Hand-over note, visit to a maker of classroom robot kits

They need a small DC gear motor with a wheel shaft on both sides. The body lies along the chassis and the wheel axis crosses it. They take 2,000,000 a year at about 0.90 dollars, so it should leave our line at 0.65, bought parts included.

**Performance**
- Supply 3 to 6 V, up to 1.5 A, both directions. They solder on their own leads.
- At 6 V: 200 rpm unloaded, at least 0.078 N m at stall, 0.02 N m for lasting work.
- Ratio 1:48 within 1 %; their lesson sheets calculate with it.
- A jam can put 0.2 N m on the shaft for a few seconds. Nothing may break.
- Children push the robot by hand with the power off.
- About 100 running hours, indoors, 5 to 35 °C, stored in damp cupboards.
- A teacher must be able to change a burnt-out motor without opening the gears.

**Room**
- 80 mm long, 25 mm high, 27 mm wide without the shaft ends; 35 g.

**What it must fit** (distances from the wheel axis, on the centre line unless stated)
- Wheel hubs 7 mm deep, for a 5.4 mm shaft with two flats 3.65 mm apart, each held by a tapping screw in a 1.9 mm hole.
- Two M3 bolts right through the body, 17.5 mm apart, 20.7 mm behind.
- A 4 mm locating stud, 2 mm high, 11.25 mm behind.
- An M2.5 screw 13.8 mm ahead, through a lug at most 3 mm thick.
- The bracket plate has a 9 mm hole round the shaft and ends 28 mm behind.

**Our side**
We mould plastics and buy in motors and hardware. Our moulds open in one straight line, without side-moving cores. Assembly is by hand, with small presses.

The designer's answer:

**What the wheel asks of the motor**

200 rpm at 1:48 means a motor that runs at about 9,600 rpm on 6 V. I allow 12 % loss in each of four gear meshes, so about 60 % of the torque arrives. A stall of 0.078 N m then needs 0.078 / (48 × 0.6) = 2.7 mN m at the motor.

A size-130 brushed motor stalls at about 3.5 mN m on 3 V, and it is made in bulk at a price that suits 0.65 dollars. The next wider can in common use is 24 mm across and leaves no room for walls within 25 mm. On a stiff 6 V supply the 130 gives about 7 mN m, and 7 × 48 × 0.6 is 0.2 N m: the jam in the brief. I size the teeth for that.

The motor measures 37.9 mm from shaft end to shaft end. Laid across the body it breaks the 27 mm width, so it lies along the body and the drive has to turn a corner.

**Turning the corner, then doubling back**

A worm would give 1:48 in one step, but a single-start worm locks when the wheel is pushed, and children will push it. Bevel gears need both members set along their axes. A crown gear needs only its own height set: its mate is a plain spur pinion, which can slide out with the motor. I take 8 teeth on 26.

That leaves 14.8:1 for spur gears. The stud must stand 11.25 mm behind the output, so I put a fixed steel pin under it and use just two axes, pin and output shaft, with gears running loose on both. To end on the output axis I need one spur stage or three. One stage with a 9-tooth pinion needs 133 teeth, a 66.5 mm wheel at module 0.5. So it is three. Spread over separate axes they would take about 50 mm; with 28 mm of motor and two walls the 80 mm is gone before the nose lug.

The train is 26/8 × 36/9 × 25/18 × 32/12 = 48.15. The spur pairs have 45, 43 and 44 teeth, with standard distances of 11.25, 10.75 and 11.0 mm; profile shift brings the last two to 11.25 as well.

The levels follow from the motor axis, which I put on the parting plane. The crown lies below the motor pinion with its teeth up, and the third gear's wheel passes 0.4 mm above the pinion's tips. The output gear lies next to the cover. The slow gears need height there, so the cover is 10.2 mm deep and the base 8.6 mm.

**Teeth, shaft and pin in a jam**

At 0.2 N m the third gear carries 0.2 / (2.67 × 0.88) = 0.085 N m. At its small end that is 0.085 / 0.00307 = 28 N on a 3.3 mm face. I estimate about 60 MPa at the root, notch included, which is close to what acetal bears, so the slower gears get full round roots. This has to be tested. The second gear's small end bears nearly as much per millimetre, 15 N on a 1.9 mm face, and damp weakens its nylon, so its root stress must be worked out for damp nylon before release.

A steel output shaft would need milled flats and a pressed-on gear. I mould gear and shaft as one acetal piece, which the price favours. Its weakest section is at the flats, round the screw hole. Even a 3.58 mm tube with a 1.9 mm bore, which fits inside that section, would see about 24 MPa in torsion.

The bought pin is 2 × 18 mm. Held only in the base, it would put 28 N × 11.85 mm = 332 N mm on a socket 2.65 mm deep. The cover therefore steadies its far end, at the foot of the stud. Allowing for the lead-ins, the 28 N then bends it with about 50 N mm, or 64 MPa.

The motor pinion is acetal, because nylon swells in damp air and would lose its press fit. The second gear is nylon: it meshes with acetal on both sides and turns on the acetal shaft, and unlike plastics wear better together. All teeth and journals are greased.

**A case without side cores**

Two million a year is one unit every 11 seconds over 6,000 hours, so every piece of our own is injection moulded. The case splits through the motor axis into two ABS shells with 1.2 mm walls round the gears. The motor, 20.1 mm across, sets the 22.5 mm height; the largest wheel, at 18.75 mm, fits within it.

Four screws would close the case, but each costs a part and a driving step. I use two 1.8 × 14 mm tapping screws near the motor. At the nose, two 2 mm pegs are pressed into hexagonal sockets 1.93 mm across flats, whose flats crush into the corners. Two plain pegs locate the rear.

The output turns in a 4.3 mm bearing in the base and a 1.7 mm one in the cover, which a low outer ring lengthens; 0.3 mm of each is lead-in. Both are plain bores in the ABS.

**Holding a motor that must come out**

The rear of the case is a collar 20 mm long. To hold the motor 11.5 mm would do, but that would leave 8.7 mm of hot steel bare to children's fingers. This one puts about 1 mm of ABS over all but the can's last 0.2 mm and a small window at each hook, which the fitted strap covers. Ribs bear on the can's flats, and a 6.25 mm hole centres the front boss. Screws would need a tool, and stiff snap arms would have to flex at each change. I choose a TPU strap round the motor's back, with an eye over a hook on each side. It is moulded as the U in which it is fitted, 0.9 mm short, so it goes on taut. Stretched TPU slackens with time and heat; the pull left on a hot motor after long storage is still to be measured. A window beside each hook lets a straight core form the hook's underside.

Pull the strap off and the motor slides out with its pinion, whose 5.3 mm tips pass the 6.25 mm hole. Spare motors are supplied with the pinion pressed on.

There are no cables inside. The motor's two pierced tabs stay bare for the customer's leads. They stand 1.2 mm behind the collar, so the iron must be kept off the ABS.

**Order of assembly**

Everything in the gear room except the motor pinion goes in from above. Press the pin into the base, then add the crown gear, the second gear, the third gear and the output shaft. The second gear goes in before its shaft, so four ribs hold its hub central. Grease, turn by hand, press on the cover and drive the screws. Press the pinion on the motor's knurled shaft, slide the motor in, hook the strap and run it both ways.

**Check against the brief**

- Length 70.4 mm, nose lug to motor shaft end: met.
- Height 22.5 mm: met. Width 24.1 mm, from base hook to stud: met.
- Mass 29.5 g before grease, of which the motor is 17.5 g: met.
- Ratio 48.15, 0.3 % off: met.
- 200 rpm: needs a motor bought to run somewhat above 9,630 rpm alone, since the gears' drag slows it; to be tested.
- Stall torque: 3.5 mN m × 48.15 × 0.6 gives 0.10 N m already at 3 V; to be tested, since the losses are assumed.
- Lasting 0.02 N m: I estimate 60 to 65 °C at the can in an ordinary room, and more at 35 °C; to be tested. Bare metal that hot can burn a child, so the collar covers the can and leaves the solder tabs free. ABS gives its heat to the skin more slowly, but it gets hot too and may hold heat in, so the collar's surface and the motor are both to be measured at 35 °C.
- Supply: met, in both directions by polarity, with a motor bought to 1.5 A at stall. That is 9 W, so the customer's driver must cut a stall within seconds. In a child's robot this can't rest on the driver alone, so protection in a stall is missed: before release the motor must get a built-in resettable fuse, which the model doesn't have. Even in a cold motor it must trip at the 0.75 A of a stall at 3 V, yet in a hot one it must carry the lasting load, about 0.15 A plus the idle current. Its rating has to be worked out with the motor's maker; it costs some speed and stall torque, and is to be tested.
- Jam at 0.2 N m: to be tested.
- Pushing by hand: no stage is self-locking; the effort is to be tested.
- 100 hours, 5 to 35 °C and damp storage: to be tested. The nylon second gear swells: growth of 1 % takes 0.09 of the 0.10 mm between its tips and the roots of its mate, so that clearance has to be settled for damp air first.
- Motor change: met, with a soldering iron for the leads, which a new motor gets before it goes in. The end cap stands 5.2 mm out of the collar to pull on. To clear the cover's hook, the strap's end must move about 0.5 mm past the bracket's edge, so the unit may have to be unbolted from the bracket first.
- Wheel seats: the flats are 7.9 mm long and the holes 1.9 mm at the mouth. Diameter and flats hold their size halfway along; draft adds 0.07 mm at the inner end, so the fit is to be tried on their hubs. On the cover side a hub pushed 7 mm on ends 1.55 mm from the face that the bracket lies on; with a thicker plate it must pass the 9 mm hole.
- Bolts, stud and lug: met, with 3.1 mm bolt holes and a lug 2.6 mm thick. The cover's outer ring, 7.45 mm across, clears the bracket's 9 mm hole. The hooks and the fitted strap's ends stand behind the bracket's edge, the strap by only 0.6 mm.
- 0.65 dollars: not costed. The one-piece shaft, two screws, straight-pull moulds and standard motor size serve it; the long collar and the fuse add cost.

Some weak spots stay open until they are tested. The first and last meshes run acetal on acetal. Bearing play can part a spur mesh by 0.06 + 0.06 + 0.035 = 0.155 mm. The nose pegs should hold about 37 N each, but a socket 0.04 mm too wide drops that to about 10 N, so sockets are gauged and each lot is pulled. Pressed ABS also relaxes, so aged cases must be pulled too. The second gear's gate stub can take 0.1 mm of the shaft's 0.3 mm end play until it wears down. The brief gives no side load from the wheel, so wear of the ABS bearings is also a matter for test.

design.py (build123d, millimetres) builds the pieces and their assembly, and ends with product, the parts list, where each made piece names the folder of its shop programs. Its other words: bodies: what moves as one, the first standing still; joins: how the copies of a body hold; joints: a tree, each at 0 in the pose drawn; flexible: thin and springy; couples: gears, screws, belts and cables; cables: drawn only; order: each copy with the way it comes from, and how far; show: about six seconds of the product at work; yearly: how many are made in a year; spec: the ratings, loads, sizes and flows of such a product; drives: what moves each axis; tolerances: datums, sizes and fits that matter, by piece. Part 1 of 2:

FILE: design.py
"""TT gear motor: a 130-size DC motor, a crown stage and three spur stages in a two-shell case, with a double output shaft."""
from math import acos, cos, degrees, pi, radians, tan

from build123d import *


# ---- Case. Shells and strap share one frame: X from the output axis toward the nose, Z along the output from the parting plane.
# Gears A to D keep its Z, each about its own axis.
HEIGHT = 22.5
AXIS_Z = HEIGHT / 2
BLOCK_L = 37
NOSE_X = 11.2
REAR_X = NOSE_X - BLOCK_L
BASE_DEPTH, COVER_DEPTH = 8.6, 10.2
WALL, ROOT_R = 1.2, 0.4  # wall, and radius of inside corners
COVER_FLOOR_Z = COVER_DEPTH - WALL
DRAFT, BORE_DRAFT, JOURNAL_DRAFT, SHUT_OFF = 1, 0.6, 0.5, 3.5
NOSE_R, REAR_R, EDGE_R = 4, 0.6, 0.3
LEAD_IN = 0.3
COLLAR_L, COLLAR_R = 20, 11.2  # long enough to keep fingers off the hot can
COLLAR_FLAT = BASE_DEPTH
COLLAR_X = REAR_X - COLLAR_L
SEAT_PLAY, PILOT_PLAY = 0.2, 0.1  # round the can and the front boss of the FA-130 motor frame
SEAT_RIB_PITCH, SEAT_RIB_R, SEAT_RIB_RAMP = 10.6, 0.8, 2  # two ribs in each half of the seat bear on the can's flats
TAB_L, TAB_W, TAB_T, TAB_R, TAB_BLEND_R = 5, 5, 2.6, 0.6, 0.5
TAB_HOLE_D, TAB_HOLE_X = 2.8, NOSE_X + 2.6
MOUNT_X, MOUNT_PITCH, MOUNT_D = -20.7, 17.5, 3.1  # two M3 bolts, the TT motor bracket's pattern
MOUNT_BOSS_D = 5
SCREW_X, SCREW_PITCH = -23.1, 11.6
SCREW_D, SCREW_L, SCREW_HEAD_D, SCREW_HEAD_H = 1.8, 14, 3.4, 1.5
SCREW_BOSS_D, PILOT_D, CLEAR_D = 3.8, 1.5, 2.2
SEAT_D, SEAT_DEPTH, SEAT_WALL = 3.7, 1.8, 0.9  # for the screw heads
NOSE_PEG, REAR_PEG = (8.5, 8.7), (-24, 9.3)
PEG_D, PEG_H, PEG_TIP_R = 2, 4.5, 0.8
NOSE_SOCKET_AF, REAR_SOCKET_D = 1.93, 2.05  # the nose pegs are pressed into hexagons and hold that end shut; the rear ones, by the screws, only locate
NOSE_PEG_BOSS_D, REAR_PEG_BOSS_D = 4, 5
NOSE_CORE_D, REAR_CORE_D = 1.7, 2.2
CORE_DEPTH = BASE_DEPTH - WALL
LABEL_X, LABEL_L, LABEL_W, LABEL_R, LABEL_DEPTH = -20.8, 7, 11, 0.8, 0.2
DIMPLE_X, DIMPLE_D, DIMPLE_DEPTH = -19.6, 2.2, 0.35
STUD_D, STUD_H, STUD_R = 4, 2, 0.8
RING_D, RING_H = 7.2, 0.5
HOOK_X, HOOK_W, HOOK_H, HOOK_R = -31.3, 5, 3.3, 0.9  # HOOK_X is the face that the strap pulls on
HOOK_STEM, HOOK_LIP, HOOK_LIP_T, HOOK_LIP_R = 1.4, 1.1, 1.1, 0.4
WINDOW_L, WINDOW_W = 1.7, 5.6
MOUNTS = [(MOUNT_X, s * MOUNT_PITCH / 2) for s in (1, -1)]
SCREWS = [(SCREW_X, s * SCREW_PITCH / 2) for s in (1, -1)]
NOSE_PEGS = [(NOSE_PEG[0], s * NOSE_PEG[1]) for s in (1, -1)]
REAR_PEGS = [(REAR_PEG[0], s * REAR_PEG[1]) for s in (1, -1)]

# ---- Gear train, 48.15 : 1, sold as 1:48. A is the crown gear, B the second, C the third and D the output gear
MODULE, PRESSURE_ANGLE, BACKLASH = 0.5, 20, 0.08
CENTRES = 11.25
PIN_X = -CENTRES
# Each gear: teeth, then profile shift, addendum, dedendum and height of the root's arc in modules.
# To bear a locked output, the two slow stages are shifted outward, and B, C and D have full round roots, tangent to the flanks
MOTOR_PINION, CROWN_TEETH = (8, 0.4, 0.9, 1.4, 0.2), 26
A_PINION, B_WHEEL = (9, 0.4, 0.9, 1.35, 0.2), (36, -0.4, 1.15, 1.15, 0.59)
B_PINION, C_WHEEL = (18, 0.6, 1, 1.35, 0.39), (25, 0.55, 1, 1.35, 0.37)
C_PINION, D_WHEEL = (12, 0.4, 0.95, 1.35, 0.52), (32, 0.14, 1.1, 1.2, 0.45)
# Bearings, and the levels of the two stacks
PIN_D, PIN_L, PIN_Z, PIN_END_PLAY = 2, 18, -7.5, 0.5
BASE_PIN_SEAT_AF, COVER_PIN_SEAT_D = 1.94, 2.04  # the pin is pressed into a hexagon of the base, and the cover slips over it
RUNNING_PLAY, PIN_PLAY = 0.12, 0.07  # on the moulded shaft, and on the ground pin; as drawn they part a mesh by 0.16 together
SHAFT_END_PLAY, PIN_STACK_PLAY = 0.3, 0.15  # the pin's stack is held close, since it sets the depth of the crown's mesh
THRUST_GAP = 0.05  # between two faces of a stack as drawn
PIN_BOSS_D, PIN_BOSS_Z = 4.2, -4.85
SHAFT_BOSS_D, SHAFT_BOSS_Z = 7.4, -4.3
NEST_RIBS, NEST_R, NEST_T, NEST_H, NEST_PLAY, NEST_FLARE = 4, 5.2, 0.9, 1.3, 0.4, 15  # ribs that centre B until the shaft is in
CROWN_D, CROWN_BORE_D = 14.4, 12.4
CROWN_BACK_Z, CROWN_WEB_Z, CROWN_ROOT_Z, CROWN_TIP_Z = -4.5, -3.2, -2.85, -1.7
CROWN_GAPS = [(6, 0.9, 1.05), (6.5, 0.45, 1.3), (7.3, 0.15, 1.65)]  # radius, width at the root, width at the tips; they keep backlash at the end of the crown's float
A_HUB_D, B_HUB_D, D_HUB_D, D_SHOULDER_D = 4, 7.4, 7.2, 7.6
A_Z = (PIN_BOSS_Z + THRUST_GAP, 3)  # hub end, pinion end
B_Z = (SHAFT_BOSS_Z + 2 * THRUST_GAP, -0.6, 1.5, 5.1)  # hub end, wheel faces, pinion end
C_Z = (A_Z[1] + THRUST_GAP, 4.95, 8.75)  # wheel faces, pinion end
D_Z = (5.35, 8.65)  # wheel faces
D_SHOULDERS = (B_Z[3] + THRUST_GAP, COVER_FLOOR_Z - SHAFT_END_PLAY + 3 * THRUST_GAP)
COVER_BOSS_Z = C_Z[2] + PIN_STACK_PLAY - 2 * THRUST_GAP
D_DISH_D, D_DISH_DEPTH = 12.4, 1.4
GATE_POCKET_W, GATE_POCKET_DEPTH = 2.4, 0.5
# The motor pinion's plain hub is pressed on the knurl of the 2 mm shaft; the thin ring under its teeth is bored free
PINION_Z, PINION_L, PINION_HUB_D, PINION_HUB_L = 2.7, 6.8, 4.8, 3.4
PINION_BORE, PINION_FREE_BORE = 1.97, 2.04

# ---- Output shaft
SHAFT_D, SHAFT_FLATS, FLAT_L = 5.4, 3.65, 7.9  # for the TT wheel's double-D bore, halfway along the flats
SHAFT_L, SHAFT_ANGLE = 37.5, -20
SHAFT_HOLE_D, SHAFT_HOLE_DEPTH = 1.9, 17.5

# ---- Motor, size 130. Its frame: Z along the shaft from the can's front face, Y across the flats.
MOTOR_D, MOTOR_FLATS = 20.1, 15.1  # the FA-130 frame, as is the front boss
CAN_L, CAN_T, CAN_R, CAN_CORNER_R = 20.2, 0.5, 1.1, 1.3
NOTCH_W, NOTCH_L, CAN_TAB_W, CAN_TAB_Z = 4.4, 2.2, 2.4, -18.6
CAP_L, CAP_R = 5, 2.2
MOTOR_L = CAN_L + CAP_L
CHANNEL_W, CHANNEL_DEPTH, CHANNEL_R = 3.6, 1.6, 1.2
RETAINER_W, RETAINER_L, RETAINER_Y = 8.8, 3.3, (-8.6, -5.4)
SOLDER_TAB_Y, SOLDER_TAB_X, SOLDER_SLOT = -7.7, 8.8, (2.2, 1.1)
ARM_T, ARM_W, ARM_Z = 0.2, 2.2, -22.3
# Its ends and its inside
FRONT_BOSS_D, FRONT_BOSS_H = 6.15, 1.6
REAR_BOSS_D, REAR_BOSS_H, REAR_BOSS_FLAT = 10, 2.3, 4.2
VENT_Z, VENT_L, VENT_W = -2.5, 2.4, 1.4
STOP_W, STOP_L, STOP_H, DENT_DEPTH = 2, 6, 0.7, 0.4
RETAINER_GROOVE = (1.6, 0.3)
CAP_WALL, SPIGOT_L = 1, 3
ARM_X, BRUSH_W = 2.8, 1.6
MOTOR_SHAFT_D, MOTOR_SHAFT_Z = 2, (-28.4, 9.5)
KNURL_D, KNURL_GROOVES, KNURL_SIDE = 2.04, 16, 0.2
BUSH_D, BUSH_L, BUSH_BORE = 5, 2, 2.04
MAGNET_Z, MAGNET_L, MAGNET_BORE, MAGNET_GAP, SPRING_WIRE = -3.5, 12.5, 13.2, 8.6, 0.6
CORE_D, CORE_Z, CORE_L, CORE_HUB_D = 12.6, -5.5, 8.5, 4.2
POLES, POLE_W, SHOE_T, SLOT_W, INSULATOR_T = 3, 2.2, 1, 1.8, 0.3
COIL_R, COIL_T, LEAD_D = (2.2, 4.3), 1.9, 0.2
COMMUTATOR_D, COMMUTATOR_Z, COMMUTATOR_L, SEGMENT_T, SEGMENT_ARC = 3.4, -20.4, 3.4, 0.3, 102
FLANGE_D, FLANGE_L = 6, 2
TAG_W, TAG_Z, TAG_ANGLE = 1.2, -17.4, 180 / POLES  # each segment and its tag lie midway between two poles
THRUST_D, THRUST_Z, THRUST_L = 4, -0.6, 1

# ---- Strap
STRAP_T, STRAP_W = 1.2, 9.6
STRAP_STRETCH, STRAP_PRESS = 0.5, 0.4  # its preload: drawn this far into each hook, and into the end cap
STRAP_BACK_X = REAR_X - MOTOR_L + STRAP_PRESS
STRAP_LEGS = {-1: (8.95, 9.1), 1: (8.7, 8.75)}  # inside of each leg at the cap and at its flare: the base side rides over the brush retainer
STRAP_BEND_R = 3.2
STRAP_RING_D, STRAP_BLEND_R = 13.8, 3
FRAME_X, FRAME_TIP_X, FRAME_W, FRAME_T, FRAME_POINT = -38.8, -29.1, 12, 1.4, 0.7
FLARE_X, FLARE_Z = -35, 9.5
EYE_X, EYE_W = -36.2, 5.4
MARKS, MARK_DEPTH = [(-41.8, 4.8), (-47.6, 4)], 0.15  # place and diameter

UP = (Align.CENTER, Align.CENTER, Align.MIN)
DOWN = (Align.CENTER, Align.CENTER, Align.MAX)


def level(z):
    return Plane.XY.offset(z)


def polar(radius, angle):
    return Vector(radius, 0).rotate(Axis.Z, angle)


def post(d, z0, z1, draft=DRAFT):
    """A boss or core pin, d across at z0, that narrows toward z1."""
    length = abs(z1 - z0)
    root = Plane(origin=(0, 0, z0), x_dir=(1, 0, 0), z_dir=(0, 0, z1 - z0))
    if not draft:
        return Solid.make_cylinder(d / 2, length, root)
    return Solid.make_cone(d / 2, d / 2 - length * tan(radians(draft)), length, root)


def boss(d, top, root):
    """A drafted boss, d across at its top, that blends into the face at root."""
    way = 1 if top > root else -1
    foot = d / 2 + abs(top - root) * tan(radians(DRAFT))
    with BuildPart() as stem:
        with BuildSketch(Plane.XZ) as section:
            Polygon((0, top), (d / 2, top), (foot, root), (foot + 2 * ROOT_R, root), (foot + 2 * ROOT_R, root - way * ROOT_R / 2), (0, root - way * ROOT_R / 2), align=None)
            fillet(section.vertices().sort_by_distance((foot, root, 0))[0], ROOT_R)
        revolve(axis=Axis.Z)
    return stem.part


def recess(d, mouth, floor, draft):
    """A round pocket, d across at its mouth, with a radius at its floor."""
    with BuildPart() as pocket:
        add(post(d, mouth, floor, draft))
        fillet(pocket.edges().sort_by(Axis.Z)[0 if floor < mouth else -1], ROOT_R)
    return pocket.part


def lead_in(d, z, way):
    """The chamfer at the mouth of a bore that runs from z up (way 1) or down (-1)."""
    return post(d + 2 * LEAD_IN, z, z + way * 1.5 * LEAD_IN, 45)


def press_socket(af, depth, draft):
    """A six-sided socket for a round peg, with its lead-in. The flats crush into the corners, so it grips over a wider range of sizes than a round one and spares the boss."""
    with BuildPart() as socket:
        with BuildSketch():
            RegularPolygon(af / 2, 6, major_radius=False)
        extrude(amount=depth, taper=draft)
        add(lead_in(af + LEAD_IN / 2, 0, 1 if depth > 0 else -1))
    return socket.part


def shaft_d(from_tip):
    """The output shaft's diameter, which grows with its draft from each tip to the wheel."""
    return SHAFT_D + 2 * (from_tip - FLAT_L / 2) * tan(radians(JOURNAL_DRAFT))


def journal_bore(z0, z1):
    """A running bore for the output shaft; z0 is its end toward the wheel, which has the lead-in."""
    way = 1 if z1 > z0 else -1
    d = shaft_d(abs(way * SHAFT_L / 2 - z0)) + RUNNING_PLAY
    with BuildPart() as bore:
        add(post(d, z0, z1, JOURNAL_DRAFT))
        add(lead_in(d, z0, way))
    return bore.part


def double_d(d, flats):
    with BuildSketch() as section:
        Circle(d / 2)
        Rectangle(2 * d, flats, mode=Mode.INTERSECT)
    return section.sketch


def block_outline(inset=0):
    with BuildSketch() as outline:
        with Locations((NOSE_X - BLOCK_L / 2, 0)):
            Rectangle(BLOCK_L - 2 * inset, HEIGHT - 2 * inset)
        fillet(outline.vertices().group_by(Axis.X)[-1], NOSE_R - inset)
        fillet(outline.vertices().group_by(Axis.X)[0], REAR_R)
    return outline.sketch


def collar_prism(d, flats, x0, x1, side):
    """Half of a double-D prism along X, on one side of the parting plane."""
    with BuildPart() as prism:
        with BuildSketch(Plane.YZ.offset(x0)):
            add(double_d(d, flats))
        extrude(amount=x1 - x0)
        split(bisect_by=Plane.XY, keep=Keep.TOP if side > 0 else Keep.BOTTOM)
    return prism.part


def hook_window(side):
    """The window beside a hook and the room under its lip, which one tapered core forms."""
    start = MOTOR_FLATS / 2 - 1
    spread = (COLLAR_FLAT - start) * tan(radians(SHUT_OFF))
    with BuildPart() as window:
        with BuildSketch(level(side * start)) as mouth:
            with Locations((HOOK_X + WINDOW_L / 2, 0)):
                Rectangle(WINDOW_L + 2 * spread, WINDOW_W + 2 * spread)
        extrude(mouth.sketch, amount=side * (COLLAR_FLAT + HOOK_H - HOOK_LIP_T - start), taper=SHUT_OFF)
    return window.part


def motor_seat(side):
    """The room for the motor's can and the pilot for its front boss, each with a lead-in, less the ribs on the flat."""
    d, flats = MOTOR_D + SEAT_PLAY, MOTOR_FLATS + SEAT_PLAY
    with BuildPart() as rib:
        with BuildSketch():
            Polygon((COLLAR_X + 1, 0), (COLLAR_X + 1, SEAT_RIB_R - SEAT_PLAY), (COLLAR_X + 1 + SEAT_RIB_RAMP, SEAT_RIB_R), (REAR_X + WALL, SEAT_RIB_R), (REAR_X + WALL, 0), align=None)
        revolve(axis=Axis.X)
    with BuildPart() as seat:
        add(collar_prism(d, flats, COLLAR_X - 1, REAR_X + 1, side))
        split(bisect_by=Plane(origin=(REAR_X + 0.1, 0, 0), z_dir=(1, 0, side * tan(radians(BORE_DRAFT)))), keep=Keep.BOTTOM)
        with Locations((0, 0, side * (MOTOR_FLATS / 2 + SEAT_RIB_R))):
            with GridLocations(0, SEAT_RIB_PITCH, 1, 2):
                add(rib.part, mode=Mode.SUBTRACT)
        for x, flare in ((COLLAR_X, 2 * LEAD_IN), (COLLAR_X + 2 * LEAD_IN, 0)):
            with BuildSketch(Plane.YZ.offset(x)):
                add(double_d(d + flare, flats + flare))
        loft(ruled=True)
        with Locations(Plane.YZ.offset(REAR_X)):
            Cylinder((FRONT_BOSS_D + PILOT_PLAY) / 2, 4 * WALL)
            add(lead_in(FRONT_BOSS_D + PILOT_PLAY + LEAD_IN / 2, 0, 1))
    return seat.part


def shell(side, depth):
    """What base (side -1) and cover (side 1) share: tray, half collar with its hook, half tab, bosses and mounting holes."""
    floor, outer = side * (depth - WALL), -1 if side > 0 else 0
    with BuildPart() as hook:
        with Locations((HOOK_X + (HOOK_LIP - HOOK_STEM) / 2, 0, side * (COLLAR_FLAT + HOOK_H / 2))):
            Box(HOOK_STEM + HOOK_LIP, HOOK_W, HOOK_H)
        crest = hook.edges().group_by(Axis.Z)[outer].sort_by(Axis.X)[:3]
        fillet([*crest, *hook.edges().filter_by(Axis.Z).group_by(Axis.X)[0]], HOOK_R)
        fillet(hook.edges().group_by(Axis.Z)[outer].sort_by(Axis.X)[-1], HOOK_LIP_R)
    with BuildPart() as half:
        # Block
        extrude(block_outline(), amount=side * depth, taper=DRAFT)
        fillet(half.edges().group_by(Axis.Z)[outer], EDGE_R)
        # Collar, with draft on its end face
        add(collar_prism(2 * COLLAR_R, 2 * COLLAR_FLAT, COLLAR_X, REAR_X + WALL - 0.1, side))
        split(bisect_by=Plane(origin=(COLLAR_X, 0, 0), z_dir=(1, 0, -side * tan(radians(DRAFT)))), keep=Keep.TOP)
        add(hook.part)
        # Nose tab
        with BuildSketch() as tab:
            with Locations((NOSE_X + (TAB_L - WALL / 2) / 2, 0)):
                Rectangle(TAB_L + WALL / 2, TAB_W)
            fillet(tab.vertices().group_by(Axis.X)[-1], TAB_R)
        extrude(amount=side * TAB_T / 2, taper=DRAFT)
        fillet([e for e in half.edges(Select.NEW) if e.center().X > NOSE_X - EDGE_R and abs(e.center().Z) > EDGE_R], TAB_BLEND_R)
        with Locations((TAB_HOLE_X, 0)):
            add(post(TAB_HOLE_D, 0, side * TAB_T, 0), mode=Mode.SUBTRACT)
        # Gear room, less the bosses in its corners
        with BuildPart(mode=Mode.SUBTRACT) as room:
            extrude(block_outline(WALL), amount=floor, taper=DRAFT)
            fillet(room.edges().group_by(Axis.Z)[outer], ROOT_R)
            for places, d in ((MOUNTS, MOUNT_BOSS_D), (SCREWS, SCREW_BOSS_D), (NOSE_PEGS, NOSE_PEG_BOSS_D), (REAR_PEGS, REAR_PEG_BOSS_D)):
                with Locations(*places):
                    add(post(d, 0, floor, -BORE_DRAFT), mode=Mode.SUBTRACT)
        # Motor seat in the collar and the bulkhead
        add(motor_seat(side), mode=Mode.SUBTRACT)
        add(hook_window(side), mode=Mode.SUBTRACT)
        with Locations(*MOUNTS):
            add(post(MOUNT_D + 2 * depth * tan(radians(BORE_DRAFT)), 0, side * depth, BORE_DRAFT), mode=Mode.SUBTRACT)
    return half.part


def make_base_shell():
    face, floor = -BASE_DEPTH, WALL - BASE_DEPTH
    with BuildPart() as peg:
        add(post(PEG_D, 0, PEG_H, BORE_DRAFT))
        fillet(peg.edges().sort_by(Axis.Z)[-1], PEG_TIP_R)
    with BuildPart() as nest:
        top = SHAFT_BOSS_Z + NEST_H
        with BuildSketch(level(top)):
            with PolarLocations((SHAFT_BOSS_D / 2 - ROOT_R + NEST_R) / 2, NEST_RIBS, start_angle=180 / NEST_RIBS):
                Rectangle(NEST_R - SHAFT_BOSS_D / 2 + ROOT_R, NEST_T)
        extrude(amount=floor - top, taper=-BORE_DRAFT)
        add(post(B_HUB_D + NEST_PLAY, SHAFT_BOSS_Z, top, -NEST_FLARE), mode=Mode.SUBTRACT)
    with BuildPart() as base:
        add(shell(-1, BASE_DEPTH))
        # Long output bearing, with the nest for the second gear's hub
        add(boss(SHAFT_BOSS_D, SHAFT_BOSS_Z, floor))
        add(nest.part)
        add(journal_bore(SHAFT_BOSS_Z, face), mode=Mode.SUBTRACT)
        # Press seat of the gear pin
        with Locations((PIN_X, 0)):
            add(boss(PIN_BOSS_D, PIN_BOSS_Z, floor))
            with Locations((0, 0, PIN_BOSS_Z)):
                add(press_socket(BASE_PIN_SEAT_AF, PIN_Z - PIN_BOSS_Z, 0), mode=Mode.SUBTRACT)
        # Pegs, on bosses that are cored from the outside
        with Locations(*NOSE_PEGS, *REAR_PEGS):
            add(peg.part)
        for places, d in ((NOSE_PEGS, NOSE_CORE_D), (REAR_PEGS, REAR_CORE_D)):
            with Locations(*places):
                add(post(d, face, face + CORE_DEPTH), mode=Mode.SUBTRACT)
        # Pilot holes of the case screws
        with Locations(*SCREWS):
            add(post(PILOT_D, 0, floor, BORE_DRAFT), mode=Mode.SUBTRACT)
            add(lead_in(PILOT_D, 0, -1), mode=Mode.SUBTRACT)
        # Label field and its dimple; the gate is at the seam on the underside and not in the dimple
        with BuildSketch(level(face)):
            with Locations((LABEL_X, 0)):
                RectangleRounded(LABEL_L, LABEL_W, LABEL_R)
        extrude(amount=LABEL_DEPTH, mode=Mode.SUBTRACT)
        with Locations((DIMPLE_X, 0)):
            add(post(DIMPLE_D, face + LABEL_DEPTH, face + LABEL_DEPTH + DIMPLE_DEPTH, 45), mode=Mode.SUBTRACT)
    return base.part


def make_cover_shell():
    face = COVER_DEPTH
    with BuildPart() as stud:
        add(post(STUD_D, face, face + STUD_H))
        fillet(stud.edges().sort_by(Axis.Z)[-1], STUD_R)
    with BuildPart() as cover:
        add(shell(1, COVER_DEPTH))
        # Short output bearing with its outer ring
        add(post(RING_D + RING_H / 2, face, face + RING_H, 15))
        add(journal_bore(COVER_FLOOR_Z, face + RING_H), mode=Mode.SUBTRACT)
        # Locating stud, which houses the end of the gear pin
        with Locations((PIN_X, 0)):
            add(stud.part)
            add(post(PIN_BOSS_D, COVER_BOSS_Z, COVER_FLOOR_Z, -15))
            add(post(COVER_PIN_SEAT_D, COVER_BOSS_Z, PIN_Z + PIN_L + PIN_END_PLAY, 0), mode=Mode.SUBTRACT)
            add(lead_in(COVER_PIN_SEAT_D, COVER_BOSS_Z, 1), mode=Mode.SUBTRACT)
        # Wall round the screw heads' seats
        with BuildPart():
            with Locations(*SCREWS):
                add(post(SEAT_D + 2 * SEAT_WALL, face - SEAT_DEPTH - SEAT_WALL, COVER_FLOOR_Z, -DRAFT))
            extrude(block_outline(WALL / 2), amount=face, taper=DRAFT, mode=Mode.INTERSECT)
            with Locations(*MOUNTS):
                add(post(MOUNT_D + WALL / 2, 0, face, 0), mode=Mode.SUBTRACT)
        # Peg sockets
        with Locations(*NOSE_PEGS):
            add(press_socket(NOSE_SOCKET_AF, COVER_FLOOR_Z - ROOT_R, BORE_DRAFT), mode=Mode.SUBTRACT)
        with Locations(*REAR_PEGS):
            add(post(REAR_SOCKET_D, 0, COVER_FLOOR_Z - ROOT_R, BORE_DRAFT), mode=Mode.SUBTRACT)
            add(lead_in(REAR_SOCKET_D, 0, 1), mode=Mode.SUBTRACT)
        # Screw holes and head seats
        with Locations(*SCREWS):
            add(post(CLEAR_D, 0, face, BORE_DRAFT), mode=Mode.SUBTRACT)
            add(post(SEAT_D, face, face - SEAT_DEPTH), mode=Mode.SUBTRACT)
    return cover.part


def teeth(gear):
    """Outline of an involute spur gear with rounded roots; the first tooth points along X."""
    count, shift, addendum, dedendum, root_arc = gear
    alpha = radians(PRESSURE_ANGLE)
    pitch_r = MODULE * count / 2
    base_r = pitch_r * cos(alpha)
    tip_r = pitch_r + MODULE * (addendum + shift)
    root_r = pitch_r + MODULE * (shift - dedendum)
    foot_r = root_r + MODULE * root_arc
    thickness = MODULE * (pi / 2 + 2 * shift * tan(alpha)) - BACKLASH / 2

    def half_angle(r):
        roll = acos(min(base_r / r, 1))
        return degrees(thickness / (2 * pitch_r) + tan(alpha) - alpha - tan(roll) + roll)

    radii = [foot_r + (tip_r - foot_r) * k / 6 for k in range(7)]
    step = 360 / count
    with BuildLine() as tooth:
        Spline([polar(r, -half_angle(r)) for r in radii])
        ThreePointArc(polar(tip_r, -half_angle(tip_r)), polar(tip_r, 0), polar(tip_r, half_angle(tip_r)))
        Spline([polar(r, half_angle(r)) for r in reversed(radii)])
        ThreePointArc(polar(foot_r, half_angle(foot_r)), polar(root_r, step / 2), polar(foot_r, step - half_angle(foot_r)))
    with BuildSketch() as outline:
        make_face([edge.rotate(Axis.Z, k * step) for k in range(count) for edge in tooth.edges()])
    return outline.sketch


def toothed(gear, z0, z1):
    with BuildPart() as wheel:
        extrude(teeth(gear).moved(Pos(0, 0, z0)), amount=z1 - z0, dir=(0, 0, 1))
    return wheel.part


def pinion_teeth(gear, z0, z1):
    """A pinion whose tips are chamfered at z1, the end that slides into mesh."""
    count, shift, addendum, *_ = gear
    end_d = MODULE * (count + 2 * (shift + addendum)) - 2 * LEAD_IN
    with BuildPart() as pinion:
        add(toothed(gear, z0, z1))
        add(post(end_d, z1, z0, -45), mode=Mode.INTERSECT)
    return pinion.part


def make_motor_pinion():
    with BuildPart() as pinion:
        add(post(PINION_HUB_D, PINION_HUB_L, 0))
        add(pinion_teeth(MOTOR_PINION, PINION_HUB_L, PINION_L))
        add(post(PINION_BORE, 0, PINION_HUB_L, 0), mode=Mode.SUBTRACT)
        add(post(PINION_FREE_BORE, PINION_HUB_L, PINION_L, 0), mode=Mode.SUBTRACT)
        add(lead_in(PINION_BORE, 0, 1), mode=Mode.SUBTRACT)
    return pinion.part


def make_crown_gear():
    # A tooth space of the crown: its flanks lie flatter toward the rim, as a face gear's do
    with BuildPart() as gap:
        for radius, root_w, tip_w in CROWN_GAPS:
            with BuildSketch(Plane.YZ.offset(radius)):
                Polygon((-root_w / 2, CROWN_ROOT_Z), (root_w / 2, CROWN_ROOT_Z), (tip_w / 2, CROWN_TIP_Z), (-tip_w / 2, CROWN_TIP_Z), align=None)
        loft(ruled=True)
    with BuildPart() as gear:
        add(post(CROWN_D, CROWN_BACK_Z, CROWN_TIP_Z))
        add(recess(CROWN_BORE_D, CROWN_TIP_Z, CROWN_WEB_Z, DRAFT), mode=Mode.SUBTRACT)
        with PolarLocations(0, CROWN_TEETH):
            add(gap.part, mode=Mode.SUBTRACT)
        add(pinion_teeth(A_PINION, CROWN_WEB_Z, A_Z[1]))
        add(post(A_HUB_D, CROWN_BACK_Z, A_Z[0]))
        add(post(PIN_D + PIN_PLAY, *A_Z, 0), mode=Mode.SUBTRACT)
        add(lead_in(PIN_D + PIN_PLAY, A_Z[0], 1), mode=Mode.SUBTRACT)
    return gear.part


def make_second_gear():
    with BuildPart() as gear:
        add(toothed(B_WHEEL, B_Z[1], B_Z[2]))
        add(pinion_teeth(B_PINION, B_Z[2], B_Z[3]))
        add(boss(B_HUB_D, B_Z[0], B_Z[1]))
        add(journal_bore(B_Z[3], B_Z[0]), mode=Mode.SUBTRACT)
        # Pocket for the gate; what is left of its stub above the thrust face comes off the end play
        with Locations((B_HUB_D / 2, 0, B_Z[0])):
            Box(B_HUB_D / 2, GATE_POCKET_W, GATE_POCKET_DEPTH, align=UP, mode=Mode.SUBTRACT)
    return gear.part


def make_third_gear():
    with BuildPart() as gear:
        add(toothed(C_WHEEL, C_Z[0], C_Z[1]))
        add(pinion_teeth(C_PINION, C_Z[1], C_Z[2]))
        add(post(PIN_D + PIN_PLAY, C_Z[0], C_Z[2], 0), mode=Mode.SUBTRACT)
        add(lead_in(PIN_D + PIN_PLAY, C_Z[0], 1), mode=Mode.SUBTRACT)
    return gear.part


def make_output_shaft():
    # Both ends and their bores taper by the mould's least draft
    tip = SHAFT_L / 2
    shoulders = dict(zip((-1, 1), D_SHOULDERS))
    rise = FLAT_L / 2 * tan(radians(JOURNAL_DRAFT))
    with BuildPart() as shaft:
        for way, z in shoulders.items():
            add(post(shaft_d(abs(way * tip - z)), z, way * tip, JOURNAL_DRAFT))
        ends = shaft.edges().filter_by(GeomType.CIRCLE).sort_by(Axis.Z)
        chamfer([ends[0], ends[-1]], LEAD_IN)
        # Two flats at each end
        with BuildSketch(Plane.YZ):
            Polygon((SHAFT_FLATS / 2 - rise, tip), (SHAFT_FLATS / 2 + rise, tip - FLAT_L), (SHAFT_D, tip - FLAT_L), (SHAFT_D, tip), align=None)
            mirror(about=Plane.YZ)
            mirror(about=Plane.XZ)
        extrude(amount=SHAFT_D, both=True, mode=Mode.SUBTRACT)
        # Dished wheel between two thrust shoulders
        with BuildPart():
            add(toothed(D_WHEEL, *D_Z))
            add(recess(D_DISH_D, D_Z[1], D_Z[1] - D_DISH_DEPTH, 15), mode=Mode.SUBTRACT)
            add(boss(D_HUB_D, shoulders[1], D_Z[1] - D_DISH_DEPTH))
            add(post(D_SHOULDER_D, D_Z[0], shoulders[-1]))
        # A cored hole in each end, which also takes a wheel screw
        for way in shoulders:
            add(post(SHAFT_HOLE_D, way * tip, way * (tip - SHAFT_HOLE_DEPTH), JOURNAL_DRAFT), mode=Mode.SUBTRACT)
    return shaft.part


def strap_band(skin=0):
    """The strap seen on its edge, less a skin on its outside."""
    inside, band, frame = STRAP_BACK_X, STRAP_T - skin, FRAME_T - skin
    bend_x = inside + STRAP_BEND_R
    with BuildSketch(Plane.XZ) as section:
        with BuildLine():
            for s, (bow, flare) in STRAP_LEGS.items():
                bend_z = s * (bow - STRAP_BEND_R)
                opening = (flare - bow) / (FLARE_X - bend_x)
                start = bow + opening * (FRAME_X - bend_x)
                TangentArc((inside, bend_z), (bend_x, s * bow), tangent=(0, s))
                Line((bend_x, s * bow), (FLARE_X, s * flare))
                for t in (0, frame):
                    TangentArc((FLARE_X, s * (flare + t)), (FRAME_TIP_X, s * (FLARE_Z + t)), tangent=(1, s * opening))
                Line((FRAME_TIP_X, s * FLARE_Z), (FRAME_TIP_X, s * (FLARE_Z + frame)))
                Polyline((FLARE_X, s * (flare + frame)), (FRAME_X + 0.4, s * (start + frame)), (FRAME_X, s * (start + band)), (bend_x, s * (bow + band)))
                TangentArc((inside - band, bend_z), (bend_x, s * (bow + band)), tangent=(0, s))
            for x in (inside, inside - band):
                Line(*[(x, s * (bow - STRAP_BEND_R)) for s, (bow, _) in STRAP_LEGS.items()])
        make_face()
    return section.sketch


def strap_eye():
    with BuildSketch() as eye:
        with Locations(((EYE_X + HOOK_X - STRAP_STRETCH) / 2, 0)):
            RectangleRounded(HOOK_X - STRAP_STRETCH - EYE_X, EYE_W, 0.2)
    return eye.sketch


def make_motor_strap():
    outside = STRAP_BACK_X - STRAP_T
    rise = (FRAME_TIP_X - FRAME_X) * tan(radians(BORE_DRAFT))
    with BuildPart() as marks:
        with BuildSketch():
            for x, d in MARKS:
                with Locations((x, 0)):
                    Circle(d / 2)
        extrude(amount=HEIGHT, both=True)
        extrude(strap_band(MARK_DEPTH), amount=STRAP_W, both=True, mode=Mode.SUBTRACT)
        Box(4 * BLOCK_L, STRAP_W, MOTOR_FLATS, mode=Mode.SUBTRACT)
    with BuildPart() as strap:
        extrude(strap_band(), amount=STRAP_RING_D, both=True)
        # Its width: legs with pointed end frames, and a ring at the back
        with BuildPart(mode=Mode.INTERSECT):
            with BuildSketch():
                with BuildLine():
                    Polyline((FRAME_X - 1, 0), (FRAME_X - 1, STRAP_W / 2 - 0.4), (FRAME_X + 0.3, FRAME_W / 2 - rise), (FRAME_TIP_X - FRAME_POINT, FRAME_W / 2), (FRAME_TIP_X, 0))
                    mirror(about=Plane.XZ)
                make_face()
            extrude(amount=HEIGHT, both=True)
            with BuildSketch(Plane.YZ.offset(outside - 1)) as back:
                Rectangle(STRAP_W, 2 * HEIGHT)
                Circle(STRAP_RING_D / 2)
                fillet([v for v in back.vertices() if abs(abs(v.X) - STRAP_W / 2) < 0.01 and abs(v.Y) < STRAP_RING_D], STRAP_BLEND_R)
            extrude(amount=FRAME_X + 1 - outside, taper=-BORE_DRAFT)
        # Hole for the motor's rear boss, an eye for each hook, and two round ejector marks on each leg
        with BuildSketch(Plane.YZ.offset(STRAP_BACK_X)):
            Circle((REAR_BOSS_D + SEAT_PLAY) / 2)
        extrude(amount=2 * STRAP_T, both=True, mode=Mode.SUBTRACT)
        extrude(strap_eye(), amount=HEIGHT, both=True, mode=Mode.SUBTRACT)
        add(marks.part, mode=Mode.SUBTRACT)
    return strap.part


# ---- Bought: screws and pin
def make_case_screw():
    with BuildPart() as screw:
        with BuildSketch(Plane.XZ):
            with BuildLine():
                Polyline((0, SCREW_HEAD_H), (0, -SCREW_L), (0.2, -SCREW_L), (SCREW_D / 2, 0.8 * SCREW_D - SCREW_L), (SCREW_D / 2, 0), (SCREW_HEAD_D / 2, 0), (SCREW_HEAD_D / 2, SCREW_HEAD_H / 2))
                TangentArc((SCREW_HEAD_D / 2, SCREW_HEAD_H / 2), (SCREW_HEAD_D / 2 - SCREW_HEAD_H / 2, SCREW_HEAD_H), tangent=(0, 1))
                Line((SCREW_HEAD_D / 2 - SCREW_HEAD_H / 2, SCREW_HEAD_H), (0, SCREW_HEAD_H))
            make_face()
        revolve(axis=Axis.Z)
        # Cross recess
        with BuildPart(mode=Mode.SUBTRACT):
            Box(SCREW_HEAD_D, 0.5, 2 * SCREW_HEAD_H)
            Box(0.5, SCREW_HEAD_D, 2 * SCREW_HEAD_H)
            add(post(2.1, SCREW_HEAD_H, 0.4, 35), mode=Mode.INTERSECT)
    return screw.part


def make_gear_pin():
    with BuildPart() as pin:
        Cylinder(PIN_D / 2, PIN_L, align=UP)
        chamfer(pin.edges().filter_by(GeomType.CIRCLE), 0.2)
    return pin.part


# ---- Bought: the parts of the motor. Each winding and the stack of laminations is drawn as one solid
def motor_prism(inset, z0, z1, front_r=0):
    """A length of the motor's double-D section, inset from its outside."""
    with BuildPart() as prism:
        with BuildSketch(level(z0)) as section:
            add(double_d(MOTOR_D - 2 * inset, MOTOR_FLATS - 2 * inset))
            fillet(section.vertices(), max(CAN_CORNER_R - inset, 0.5))
        extrude(amount=z1 - z0)
        if front_r:
            fillet(prism.edges().group_by(Axis.Z)[-1], front_r)
    return prism.part


def make_motor_can():
    with BuildPart() as can:
        add(motor_prism(0, -CAN_L, 0, front_r=CAN_R))
        add(post(FRONT_BOSS_D, 0, FRONT_BOSS_H, 0))
        chamfer(can.edges().sort_by(Axis.Z)[-1], LEAD_IN)
        add(motor_prism(CAN_T, -CAN_L, -CAN_T, front_r=CAN_R - CAN_T), mode=Mode.SUBTRACT)
        add(post(BUSH_D, -CAN_T, FRONT_BOSS_H, 0), mode=Mode.SUBTRACT)
        # On each round side: a vent, and a notch whose tab is bent into the end cap
        slot_w = (NOTCH_W - CAN_TAB_W) / 2
        with BuildSketch(Plane.YZ):
            with Locations((0, VENT_Z)):
                SlotOverall(VENT_L, VENT_W)
            with Locations((0, -CAN_L)):
                with GridLocations(NOTCH_W - slot_w, 0, 2, 1):
                    SlotOverall(2 * NOTCH_L, slot_w, rotation=90)
                Rectangle(NOTCH_W - slot_w, 2 * (CAN_L + CAN_TAB_Z - CAN_T))
        extrude(amount=MOTOR_D, both=True, mode=Mode.SUBTRACT)
        with Locations((0, 0, CAN_TAB_Z)):
            with PolarLocations(MOTOR_D / 2 - 0.75, 2):
                Box(1, CAN_TAB_W, CAN_T, align=DOWN)
        # Stops for the magnets, lanced in from one flat
        with Locations((0, MOTOR_FLATS / 2, MAGNET_Z - MAGNET_L / 2)):
            with GridLocations(MAGNET_GAP - STOP_W, 0, 2, 1):
                Box(STOP_W, CAN_T + STOP_H, STOP_L, align=(Align.CENTER, Align.MAX, Align.CENTER))
                Box(STOP_W - CAN_T, 2 * DENT_DEPTH, STOP_L - 2 * CAN_T, mode=Mode.SUBTRACT)
    return can.part


def make_motor_magnet():
    with BuildPart() as magnet:
        add(motor_prism(CAN_T, MAGNET_Z - MAGNET_L, MAGNET_Z))
        add(post(MAGNET_BORE, 0, -CAN_L, 0), mode=Mode.SUBTRACT)
        split(bisect_by=Plane.YZ.offset(MAGNET_GAP / 2), keep=Keep.TOP)
    return magnet.part


def make_motor_magnet_spring():
    x, y = (MAGNET_GAP - SPRING_WIRE) / 2, CAN_T + (SPRING_WIRE - MOTOR_FLATS) / 2
    with BuildPart() as spring:
        with BuildLine() as path:
            FilletPolyline((x, y, MAGNET_Z - 1), (x, y, MAGNET_Z - MAGNET_L), (-x, y, MAGNET_Z - MAGNET_L), (-x, y, MAGNET_Z - 1), radius=3)
        with BuildSketch(Plane(origin=(x, y, MAGNET_Z - 1))):
            Circle(SPRING_WIRE / 2)
        sweep(path=path.wire())
    return spring.part


def make_motor_bush():
    with BuildPart() as bush:
        Cylinder(BUSH_D / 2, BUSH_L, align=DOWN)
        Cylinder(BUSH_BORE / 2, BUSH_L, align=DOWN, mode=Mode.SUBTRACT)
    return bush.part


def make_motor_end_cap():
    channel_x = MOTOR_D / 2 - CHANNEL_DEPTH + CHANNEL_W / 2
    with BuildPart() as cap:
        add(post(MOTOR_D, -MOTOR_L, -CAN_L, 0))
        fillet(cap.edges().sort_by(Axis.Z)[0], CAP_R)
        with BuildPart(mode=Mode.INTERSECT) as slab:
            with Locations((0, 0, -MOTOR_L)):
                Box(2 * MOTOR_D, MOTOR_FLATS, CAP_L, align=UP)
            fillet(slab.edges().filter_by(Axis.X).group_by(Axis.Z)[0], CAP_R)
        add(motor_prism(CAN_T, -CAN_L, SPIGOT_L - CAN_L))
        # Rear boss with one flat
        with BuildPart() as boss:
            add(post(REAR_BOSS_D, -MOTOR_L, -MOTOR_L - REAR_BOSS_H, 0))
            split(bisect_by=Plane.XZ.offset(-REAR_BOSS_FLAT), keep=Keep.TOP)
            fillet(boss.edges().group_by(Axis.Z)[0], EDGE_R)
        # Brush room, whose wall follows the two channels
        with BuildPart(mode=Mode.SUBTRACT):
            add(motor_prism(CAN_T + CAP_WALL, CAP_WALL - MOTOR_L, 0))
            with PolarLocations(channel_x, 2):
                Cylinder(CHANNEL_W / 2 + CAP_WALL, MOTOR_L, align=DOWN, mode=Mode.SUBTRACT)
        with BuildSketch(level(CAN_TAB_Z)):
            with PolarLocations(channel_x + 1, 2):
                RectangleRounded(CHANNEL_W + 2, CHANNEL_W, CHANNEL_R)
        extrude(amount=-MOTOR_L, mode=Mode.SUBTRACT)
        # Bush seat, shaft hole, and the slot for the retainer and both brush arms
        add(post(BUSH_D, CAP_WALL - MOTOR_L, CAP_WALL - MOTOR_L - BUSH_L, 0), mode=Mode.SUBTRACT)
        add(post(MOTOR_SHAFT_D + 0.4, 0, MOTOR_SHAFT_Z[0], 0), mode=Mode.SUBTRACT)
        with Locations((0, -MOTOR_FLATS / 2, -CAN_L - RETAINER_L)):
            Box(RETAINER_W + 2 * ARM_T, 4, CAP_L + SPIGOT_L, align=UP, mode=Mode.SUBTRACT)
    return cap.part


def make_motor_brush_retainer():
    with BuildPart() as retainer:
        with Locations((0, sum(RETAINER_Y) / 2, -CAN_L)):
            Box(RETAINER_W, RETAINER_Y[1] - RETAINER_Y[0], RETAINER_L, align=DOWN)
        fillet(retainer.edges().filter_by(Axis.X).group_by(Axis.Y)[0].sort_by(Axis.Z)[0], 0.6)
        with Locations((0, RETAINER_Y[0], -CAN_L)):
            Box(RETAINER_GROOVE[0], 2 * RETAINER_GROOVE[1], RETAINER_L, align=DOWN, mode=Mode.SUBTRACT)
    return retainer.part


def make_motor_brush_arm():
    """One strip: pierced solder tab, shank beside the retainer, and the leaf that carries the brush."""
    x, y, t = RETAINER_W / 2, RETAINER_Y[1], ARM_T
    with BuildPart() as arm:
        with BuildSketch():
            Polygon((SOLDER_TAB_X, SOLDER_TAB_Y), (x + t, SOLDER_TAB_Y), (x + t, y + t), (ARM_X + t, y + t), (ARM_X + t, 1.2), (ARM_X, 1.2),
                    (ARM_X, y), (x, y), (x, SOLDER_TAB_Y - t), (SOLDER_TAB_X, SOLDER_TAB_Y - t), align=None)
        extrude(amount=ARM_W / 2, both=True)
        fillet(arm.edges().filter_by(Axis.Y).group_by(Axis.X)[-1], 0.9)
        with BuildSketch(Plane.XZ.offset(-SOLDER_TAB_Y)):
            with Locations((SOLDER_TAB_X - 1.7, 0)):
                SlotOverall(*SOLDER_SLOT)
        extrude(amount=t, mode=Mode.SUBTRACT)
    return arm.part


def make_motor_brush():
    with BuildPart() as brush:
        Box(ARM_X, BRUSH_W, ARM_W - ARM_T, align=(Align.MIN, Align.CENTER, Align.CENTER))
        Cylinder(COMMUTATOR_D / 2, ARM_W, mode=Mode.SUBTRACT)
    return brush.part


def make_motor_shaft():
    with BuildPart() as shaft:
        add(post(MOTOR_SHAFT_D, *MOTOR_SHAFT_Z, 0))
        chamfer(shaft.edges().filter_by(GeomType.CIRCLE), LEAD_IN)
        # Ordered with a straight knurl under the pinion's hub: its narrow crests bite, and its grooves take up what they displace
        add(post(KNURL_D, PINION_Z + LEAD_IN, PINION_Z + PINION_HUB_L, 0))
        with BuildSketch(level(PINION_Z + LEAD_IN)):
            with PolarLocations(KNURL_D / 2, KNURL_GROOVES):
                Rectangle(KNURL_SIDE, KNURL_SIDE, rotation=45)
        extrude(amount=PINION_HUB_L - LEAD_IN, mode=Mode.SUBTRACT)
    return shaft.part


def lamination():
    with BuildSketch() as plate:
        Circle(CORE_D / 2)
        Circle(CORE_D / 2 - SHOE_T, mode=Mode.SUBTRACT)
        with PolarLocations(CORE_D / 2, POLES, start_angle=180 / POLES):
            Rectangle(4 * SHOE_T, SLOT_W, mode=Mode.SUBTRACT)
        with PolarLocations(0, POLES):
            Rectangle((CORE_D - SHOE_T) / 2, POLE_W, align=(Align.MIN, Align.CENTER))
        Circle(CORE_HUB_D / 2)
        Circle(MOTOR_SHAFT_D / 2, mode=Mode.SUBTRACT)
    return plate.sketch


def make_motor_rotor_core():
    with BuildPart() as core:
        extrude(lamination(), amount=-CORE_L)
    return core.part


def make_motor_core_insulator():
    with BuildPart() as insulator:
        extrude(lamination(), amount=INSULATOR_T)
    return insulator.part


def make_motor_coil():
    """One winding, whose two leads go to the tags on either side of its pole: the three are wired in delta."""
    length, middle = CORE_L + 2 * INSULATOR_T, CORE_Z - CORE_L / 2
    end = middle - length / 2 - COIL_T
    start = Vector(sum(COIL_R) / 2, POLE_W / 4, end + LEAD_D)
    tag = Vector((FLANGE_D + SEGMENT_T) / 2, LEAD_D - TAG_W / 2, TAG_Z).rotate(Axis.Z, TAG_ANGLE)
    with BuildPart() as lead:
        with BuildLine() as path:
            FilletPolyline(start, (start.X, start.Y, (end + TAG_Z) / 2), (tag.X, tag.Y, (end + TAG_Z) / 2), tag, radius=2 * LEAD_D)
        with BuildSketch(Plane(origin=start)):
            Circle(LEAD_D / 2)
        sweep(path=path.wire())
    with BuildPart() as coil:
        with BuildSketch(Plane.YZ.offset(COIL_R[0])):
            with Locations((0, middle)):
                RectangleRounded(POLE_W + 2 * COIL_T, length + 2 * COIL_T, COIL_T)
                Rectangle(POLE_W, length, mode=Mode.SUBTRACT)
        extrude(amount=COIL_R[1] - COIL_R[0])
        add(lead.part)
        mirror(lead.part, about=Plane.XZ)
    return coil.part


def make_motor_commutator_hub():
    with BuildPart() as hub:
        add(post(COMMUTATOR_D - 2 * SEGMENT_T, COMMUTATOR_Z - COMMUTATOR_L, CORE_Z - CORE_L - INSULATOR_T, 0))
        add(post(FLANGE_D, COMMUTATOR_Z, COMMUTATOR_Z + FLANGE_L, 0))
        add(post(MOTOR_SHAFT_D, *MOTOR_SHAFT_Z, 0), mode=Mode.SUBTRACT)
    return hub.part


def make_motor_commutator_segment():
    """A third of the commutator, with the tag that runs over the hub's flange to the leads of two coils."""
    inner = COMMUTATOR_D / 2 - SEGMENT_T
    with BuildPart() as segment:
        with BuildSketch(Plane.XZ.rotated((0, 0, -SEGMENT_ARC / 2))):
            with Locations((inner, COMMUTATOR_Z)):
                Rectangle(SEGMENT_T, COMMUTATOR_L, align=(Align.MIN, Align.MAX))
        revolve(axis=Axis.Z, revolution_arc=SEGMENT_ARC)
        with BuildSketch(Plane.XZ):
            Polygon((inner + 0.1, COMMUTATOR_Z), (inner + 0.1, COMMUTATOR_Z - SEGMENT_T), (FLANGE_D / 2 + SEGMENT_T, COMMUTATOR_Z - SEGMENT_T),
                    (FLANGE_D / 2 + SEGMENT_T, TAG_Z), (FLANGE_D / 2, TAG_Z), (FLANGE_D / 2, COMMUTATOR_Z), align=None)
        extrude(amount=TAG_W / 2, both=True)
    return segment.part


def make_motor_thrust_collar():
    with BuildPart() as collar:
        Cylinder(THRUST_D / 2, THRUST_L, align=DOWN)
        Cylinder(MOTOR_SHAFT_D / 2, THRUST_L, align=DOWN, mode=Mode.SUBTRACT)
    return collar.part


# ---- Places: each gear is turned so that its teeth stand in the gaps of the one before
def meshed(angle, gear, mate, toward):
    return toward + 180 + (180 - gear[0] * (angle - toward)) / mate[0]

C_ANGLE = meshed(SHAFT_ANGLE, D_WHEEL, C_PINION, 180)
B_ANGLE = meshed(C_ANGLE, C_WHEEL, B_PINION, 0)
A_ANGLE = meshed(B_ANGLE, B_WHEEL, A_PINION, 180)
ROTOR_ANGLE = (180 - A_ANGLE) * CROWN_TEETH / MOTOR_PINION[0]
CASE = Pos(0, 0, AXIS_Z) * Rot(-90, 0, 0)
PIN = CASE * Pos(PIN_X, 0, 0)
MOTOR = Pos(REAR_X, 0, AXIS_Z) * Rot(0, 90, 0)
ROTOR = MOTOR * Rot(0, 0, ROTOR_ANGLE)
POLE_PLACES = [ROTOR * Rot(0, 0, k * 360 / POLES) for k in range(POLES)]
BRUSH_PLACES = [MOTOR * Pos(0, 0, ARM_Z) * Rot(0, turn, 0) for turn in (0, 180)]

if __name__ == "__main__":
    screw, magnet, bush, arm, brush = make_case_screw(), make_motor_magnet(), make_motor_bush(), make_motor_brush_arm(), make_motor_brush()
    insulator, coil, segment = make_motor_core_insulator(), make_motor_coil(), make_motor_commutator_segment()
    assembly = Compound(children=[
        CASE * make_base_shell(),  # Base shell-1
        CASE * make_cover_shell(),  # Cover shell-1
        *[CASE * Pos(x, y, COVER_DEPTH - SEAT_DEPTH) * screw for x, y in SCREWS],  # Case screw
        PIN * Pos(0, 0, PIN_Z) * make_gear_pin(),  # Gear pin-1
        ROTOR * Pos(0, 0, PINION_Z) * make_motor_pinion(),  # Motor pinion-1
        PIN * Rot(0, 0, A_ANGLE) * make_crown_gear(),  # Crown gear-1
        CASE * Rot(0, 0, B_ANGLE) * make_second_gear(),  # Second gear-1
        PIN * Rot(0, 0, C_ANGLE) * make_third_gear(),  # Third gear-1
        CASE * Rot(0, 0, SHAFT_ANGLE) * make_output_shaft(),  # Output gear shaft-1
        CASE * make_motor_strap(),  # Motor strap-1
        MOTOR * make_motor_can(),  # Motor can-1
        *[MOTOR * Rot(0, 0, turn) * magnet for turn in (0, 180)],  # Motor magnet
        MOTOR * make_motor_magnet_spring(),  # Motor magnet spring-1
        *[MOTOR * Pos(0, 0, z) * bush for z in (BUSH_L - CAN_T, CAP_WALL - MOTOR_L)],  # Motor bush
        MOTOR * make_motor_end_cap(),  # Motor end cap-1
        MOTOR * make_motor_brush_retainer(),  # Motor brush retainer-1
        *[place * arm for place in BRUSH_PLACES],  # Motor brush arm
        *[place * brush for place in BRUSH_PLACES],  # Motor brush
        ROTOR * make_motor_shaft(),  # Motor shaft-1
        ROTOR * Pos(0, 0, CORE_Z) * make_motor_rotor_core(),  # Motor rotor core-1
        *[ROTOR * Pos(0, 0, z) * insulator for z in (CORE_Z, CORE_Z - CORE_L - INSULATOR_T)],  # Motor core insulator
        *[place * coil for place in POLE_PLACES],  # Motor coil
        ROTOR * make_motor_commutator_hub(),  # Motor commutator hub-1
        *[place * Rot(0, 0, TAG_ANGLE) * segment for place in POLE_PLACES],  # Motor commutator segment
        ROTOR * Pos(0, 0, THRUST_Z) * make_motor_thrust_collar(),  # Motor thrust collar-1
    ])

# At the output, on 6 V: unloaded speed, stall torque, and a quarter of that for lasting work
FREE_RPM, STALL_NM, RATED_NM = 200, 0.078, 0.02
JAM_NM = 0.2

# The motor's parts: count, finish, material, grams each
MOTOR_NAME = "brushed DC motor, size 130, 3 to 6 V, 1.5 A stall, knurled shaft end"
STATOR_PARTS = {
    "Motor can": (1, "zinc steel", "steel DC01", 5.5),
    "Motor magnet": (2, "dark grey paint", "ferrite", 2.3),
    "Motor magnet spring": (1, "steel", "spring steel", 0.06),
    "Motor bush": (2, "bronze", "sintered bronze", 0.22),
    "Motor end cap": (1, "#26242b plastic", "PA6", 0.75),
    "Motor brush retainer": (1, "#cfc6b8 plastic", "PA6", 0.1),
    "Motor brush arm": (2, "copper", "phosphor bronze", 0.05),
    "Motor brush": (2, "black paint", "carbon", 0.01),
}
ROTOR_PARTS = {
    "Motor shaft": (1, "steel", "stainless steel 420", 0.92),
    "Motor rotor core": (1, "steel", "electrical steel M400-50A", 3.8),
    "Motor core insulator": (2, "#a9d3b0 plastic", "PA6", 0.02),
    "Motor coil": (3, "copper", "copper", 0.3),
    "Motor commutator hub": (1, "#a9d3b0 plastic", "PA6", 0.08),
    "Motor commutator segment": (3, "copper", "copper", 0.04),
    "Motor thrust collar": (1, "brass", "brass C260", 0.08),
}


def copies(parts):
    return [f"{name}-{k + 1}" for name, (count, *_) in parts.items() for k in range(count)]


def hinge(name, x, axis):
    return {"name": name, "type": "hinge", "on": "case", "moves": name, "at": [x, 0, AXIS_Z], "axis": axis}


def mesh(follows, drive, wheel_teeth, pinion_teeth, between):
    return {"follows": follows, "drive": drive, "ratio": -wheel_teeth / pinion_teeth, "between": between}


def close_fit(d, z, x=0, y=0):
    """A diameter at level z whose tool is tried and recut until it holds the drawn size."""
    band = 0.033 if d < 3 else 0.04
    return {"at": [x, y + d / 2, z], "size": [-band, band]}


def journal_fit(z, play=0):
    return close_fit(shaft_d(SHAFT_L / 2 - abs(z)) + play, z)


def peg_fit(y):
    return close_fit(PEG_D - PEG_H * tan(radians(BORE_DRAFT)), PEG_H / 2, NOSE_PEG[0], y)


def on_thrust_face(z, x=0):
    return [x + 0.75 * PIN_D, 0, z]


SEAM_POINT = [0, (HEIGHT - WALL) / 2, 0]
BASE_JOURNAL_Z, COVER_JOURNAL_Z = (SHAFT_BOSS_Z - BASE_DEPTH) / 2, COVER_DEPTH

product = {
    "name": "TT gear motor 1:48, double shaft",
    "yearly": 2000000,
    "pieces": {
        "Base shell": {"folder": "base_shell", "material": "ABS", "finish": "#e8b80c plastic"},
        "Cover shell": {"folder": "cover_shell", "material": "ABS", "finish": "#e8b80c plastic"},
        "Motor pinion": {"folder": "motor_pinion", "material": "acetal (POM)", "finish": "#f0ebe4 plastic"},
        "Crown gear": {"folder": "crown_gear", "material": "acetal (POM)", "finish": "#f0ebe4 plastic"},
        "Second gear": {"folder": "second_gear", "material": "PA6", "finish": "#ece3cc plastic"},
        "Third gear": {"folder": "third_gear", "material": "acetal (POM)", "finish": "#f0ebe4 plastic"},
        "Output gear shaft": {"folder": "output_shaft", "material": "acetal (POM)", "finish": "#f0e6e0 plastic"},
        "Motor strap": {"folder": "motor_strap", "material": "TPU", "finish": "clear", "flexible": True},
        "Case screw": {"bought": f"TAPPING {SCREW_D}x{SCREW_L}"},
        "Gear pin": {"bought": f"ISO2338 {PIN_D}x{PIN_L}"},
        **{name: {"bought": MOTOR_NAME, "finish": finish, "material": material, "grams": grams}
           for name, (_, finish, material, grams) in {**STATOR_PARTS, **ROTOR_PARTS}.items()},
    },
    "bodies": {
        "case": ["Base shell-1"],
        "output": ["Output gear shaft-1"],
        "third gear": ["Third gear-1"],
        "second gear": ["Second gear-1"],
        "crown gear": ["Crown gear-1"],
        "rotor": ["Motor pinion-1", *copies(ROTOR_PARTS)],
    },
    "joins": [
        ["Motor pinion-1", "Motor shaft-1", "press"],
        ["Gear pin-1", "Base shell-1", "press"],
        ["Cover shell-1", "Base shell-1", "press"],
        # The strap's eyes are stretched over the hooks and stay there by its tension
        ["Motor strap-1", "Base shell-1", "snap"],
        ["Motor strap-1", "Cover shell-1", "snap"],
    ],
    "joints": [
        hinge("output", 0, [0, 1, 0]),
        hinge("third gear", PIN_X, [0, 1, 0]),
        hinge("second gear", 0, [0, 1, 0]),  # it runs loose on the output shaft; its angle is counted from the case
        hinge("crown gear", PIN_X, [0, 1, 0]),
        hinge("rotor", REAR_X, [1, 0, 0]),
    ],
    "couples": [
        mesh("third gear", "output", D_WHEEL[0], C_PINION[0], ["Third gear-1", "Output gear shaft-1"]),
        mesh("second gear", "third gear", C_WHEEL[0], B_PINION[0], ["Second gear-1", "Third gear-1"]),
        mesh("crown gear", "second gear", B_WHEEL[0], A_PINION[0], ["Crown gear-1", "Second gear-1"]),
        mesh("rotor", "crown gear", CROWN_TEETH, MOTOR_PINION[0], ["Motor pinion-1", "Crown gear-1"]),
    ],
    "drives": [{"joint": "output", "by": ["Motor can-1", "Motor rotor core-1"], "rated": RATED_NM, "peak": STALL_NM, "speed": 6 * FREE_RPM, "brake": False}],
    # Supply: one rail, 3 to 6 V and 1.5 A at stall, from the robot's own H-bridge to the two solder tabs.
    # From there: brush arm, brush, commutator, coils, and back the same way. The unit is sold without leads, board or sensor.
    "cables": [],
    "order": [
        {"put": ["Base shell-1"]},
        {"put": ["Gear pin-1"], "from": [0, 1, 0], "travel": 20},
        {"put": ["Crown gear-1"], "from": [0, 1, 0], "travel": 20},
        {"put": ["Second gear-1"], "from": [0, 1, 0], "travel": 20},
        {"put": ["Third gear-1"], "from": [0, 1, 0], "travel": 20},
        {"put": ["Output gear shaft-1"], "from": [0, 1, 0], "travel": 35},
        # Teeth and journals are greased before the cover goes on; the grease is no piece here
        {"put": ["Cover shell-1"], "from": [0, 1, 0], "travel": 25},
        {"put": ["Case screw-1", "Case screw-2"], "from": [0, 1, 0], "travel": 20},
        {"group": "motor", "steps": [
            {"put": copies(STATOR_PARTS) + copies(ROTOR_PARTS)},
            {"put": ["Motor pinion-1"], "from": [1, 0, 0], "travel": 10},
        ]},
        {"put": ["@motor"], "from": [-1, 0, 0], "travel": 30},
        {"put": ["Motor strap-1"], "from": [-1, 0, 0], "travel": 30},
    ],
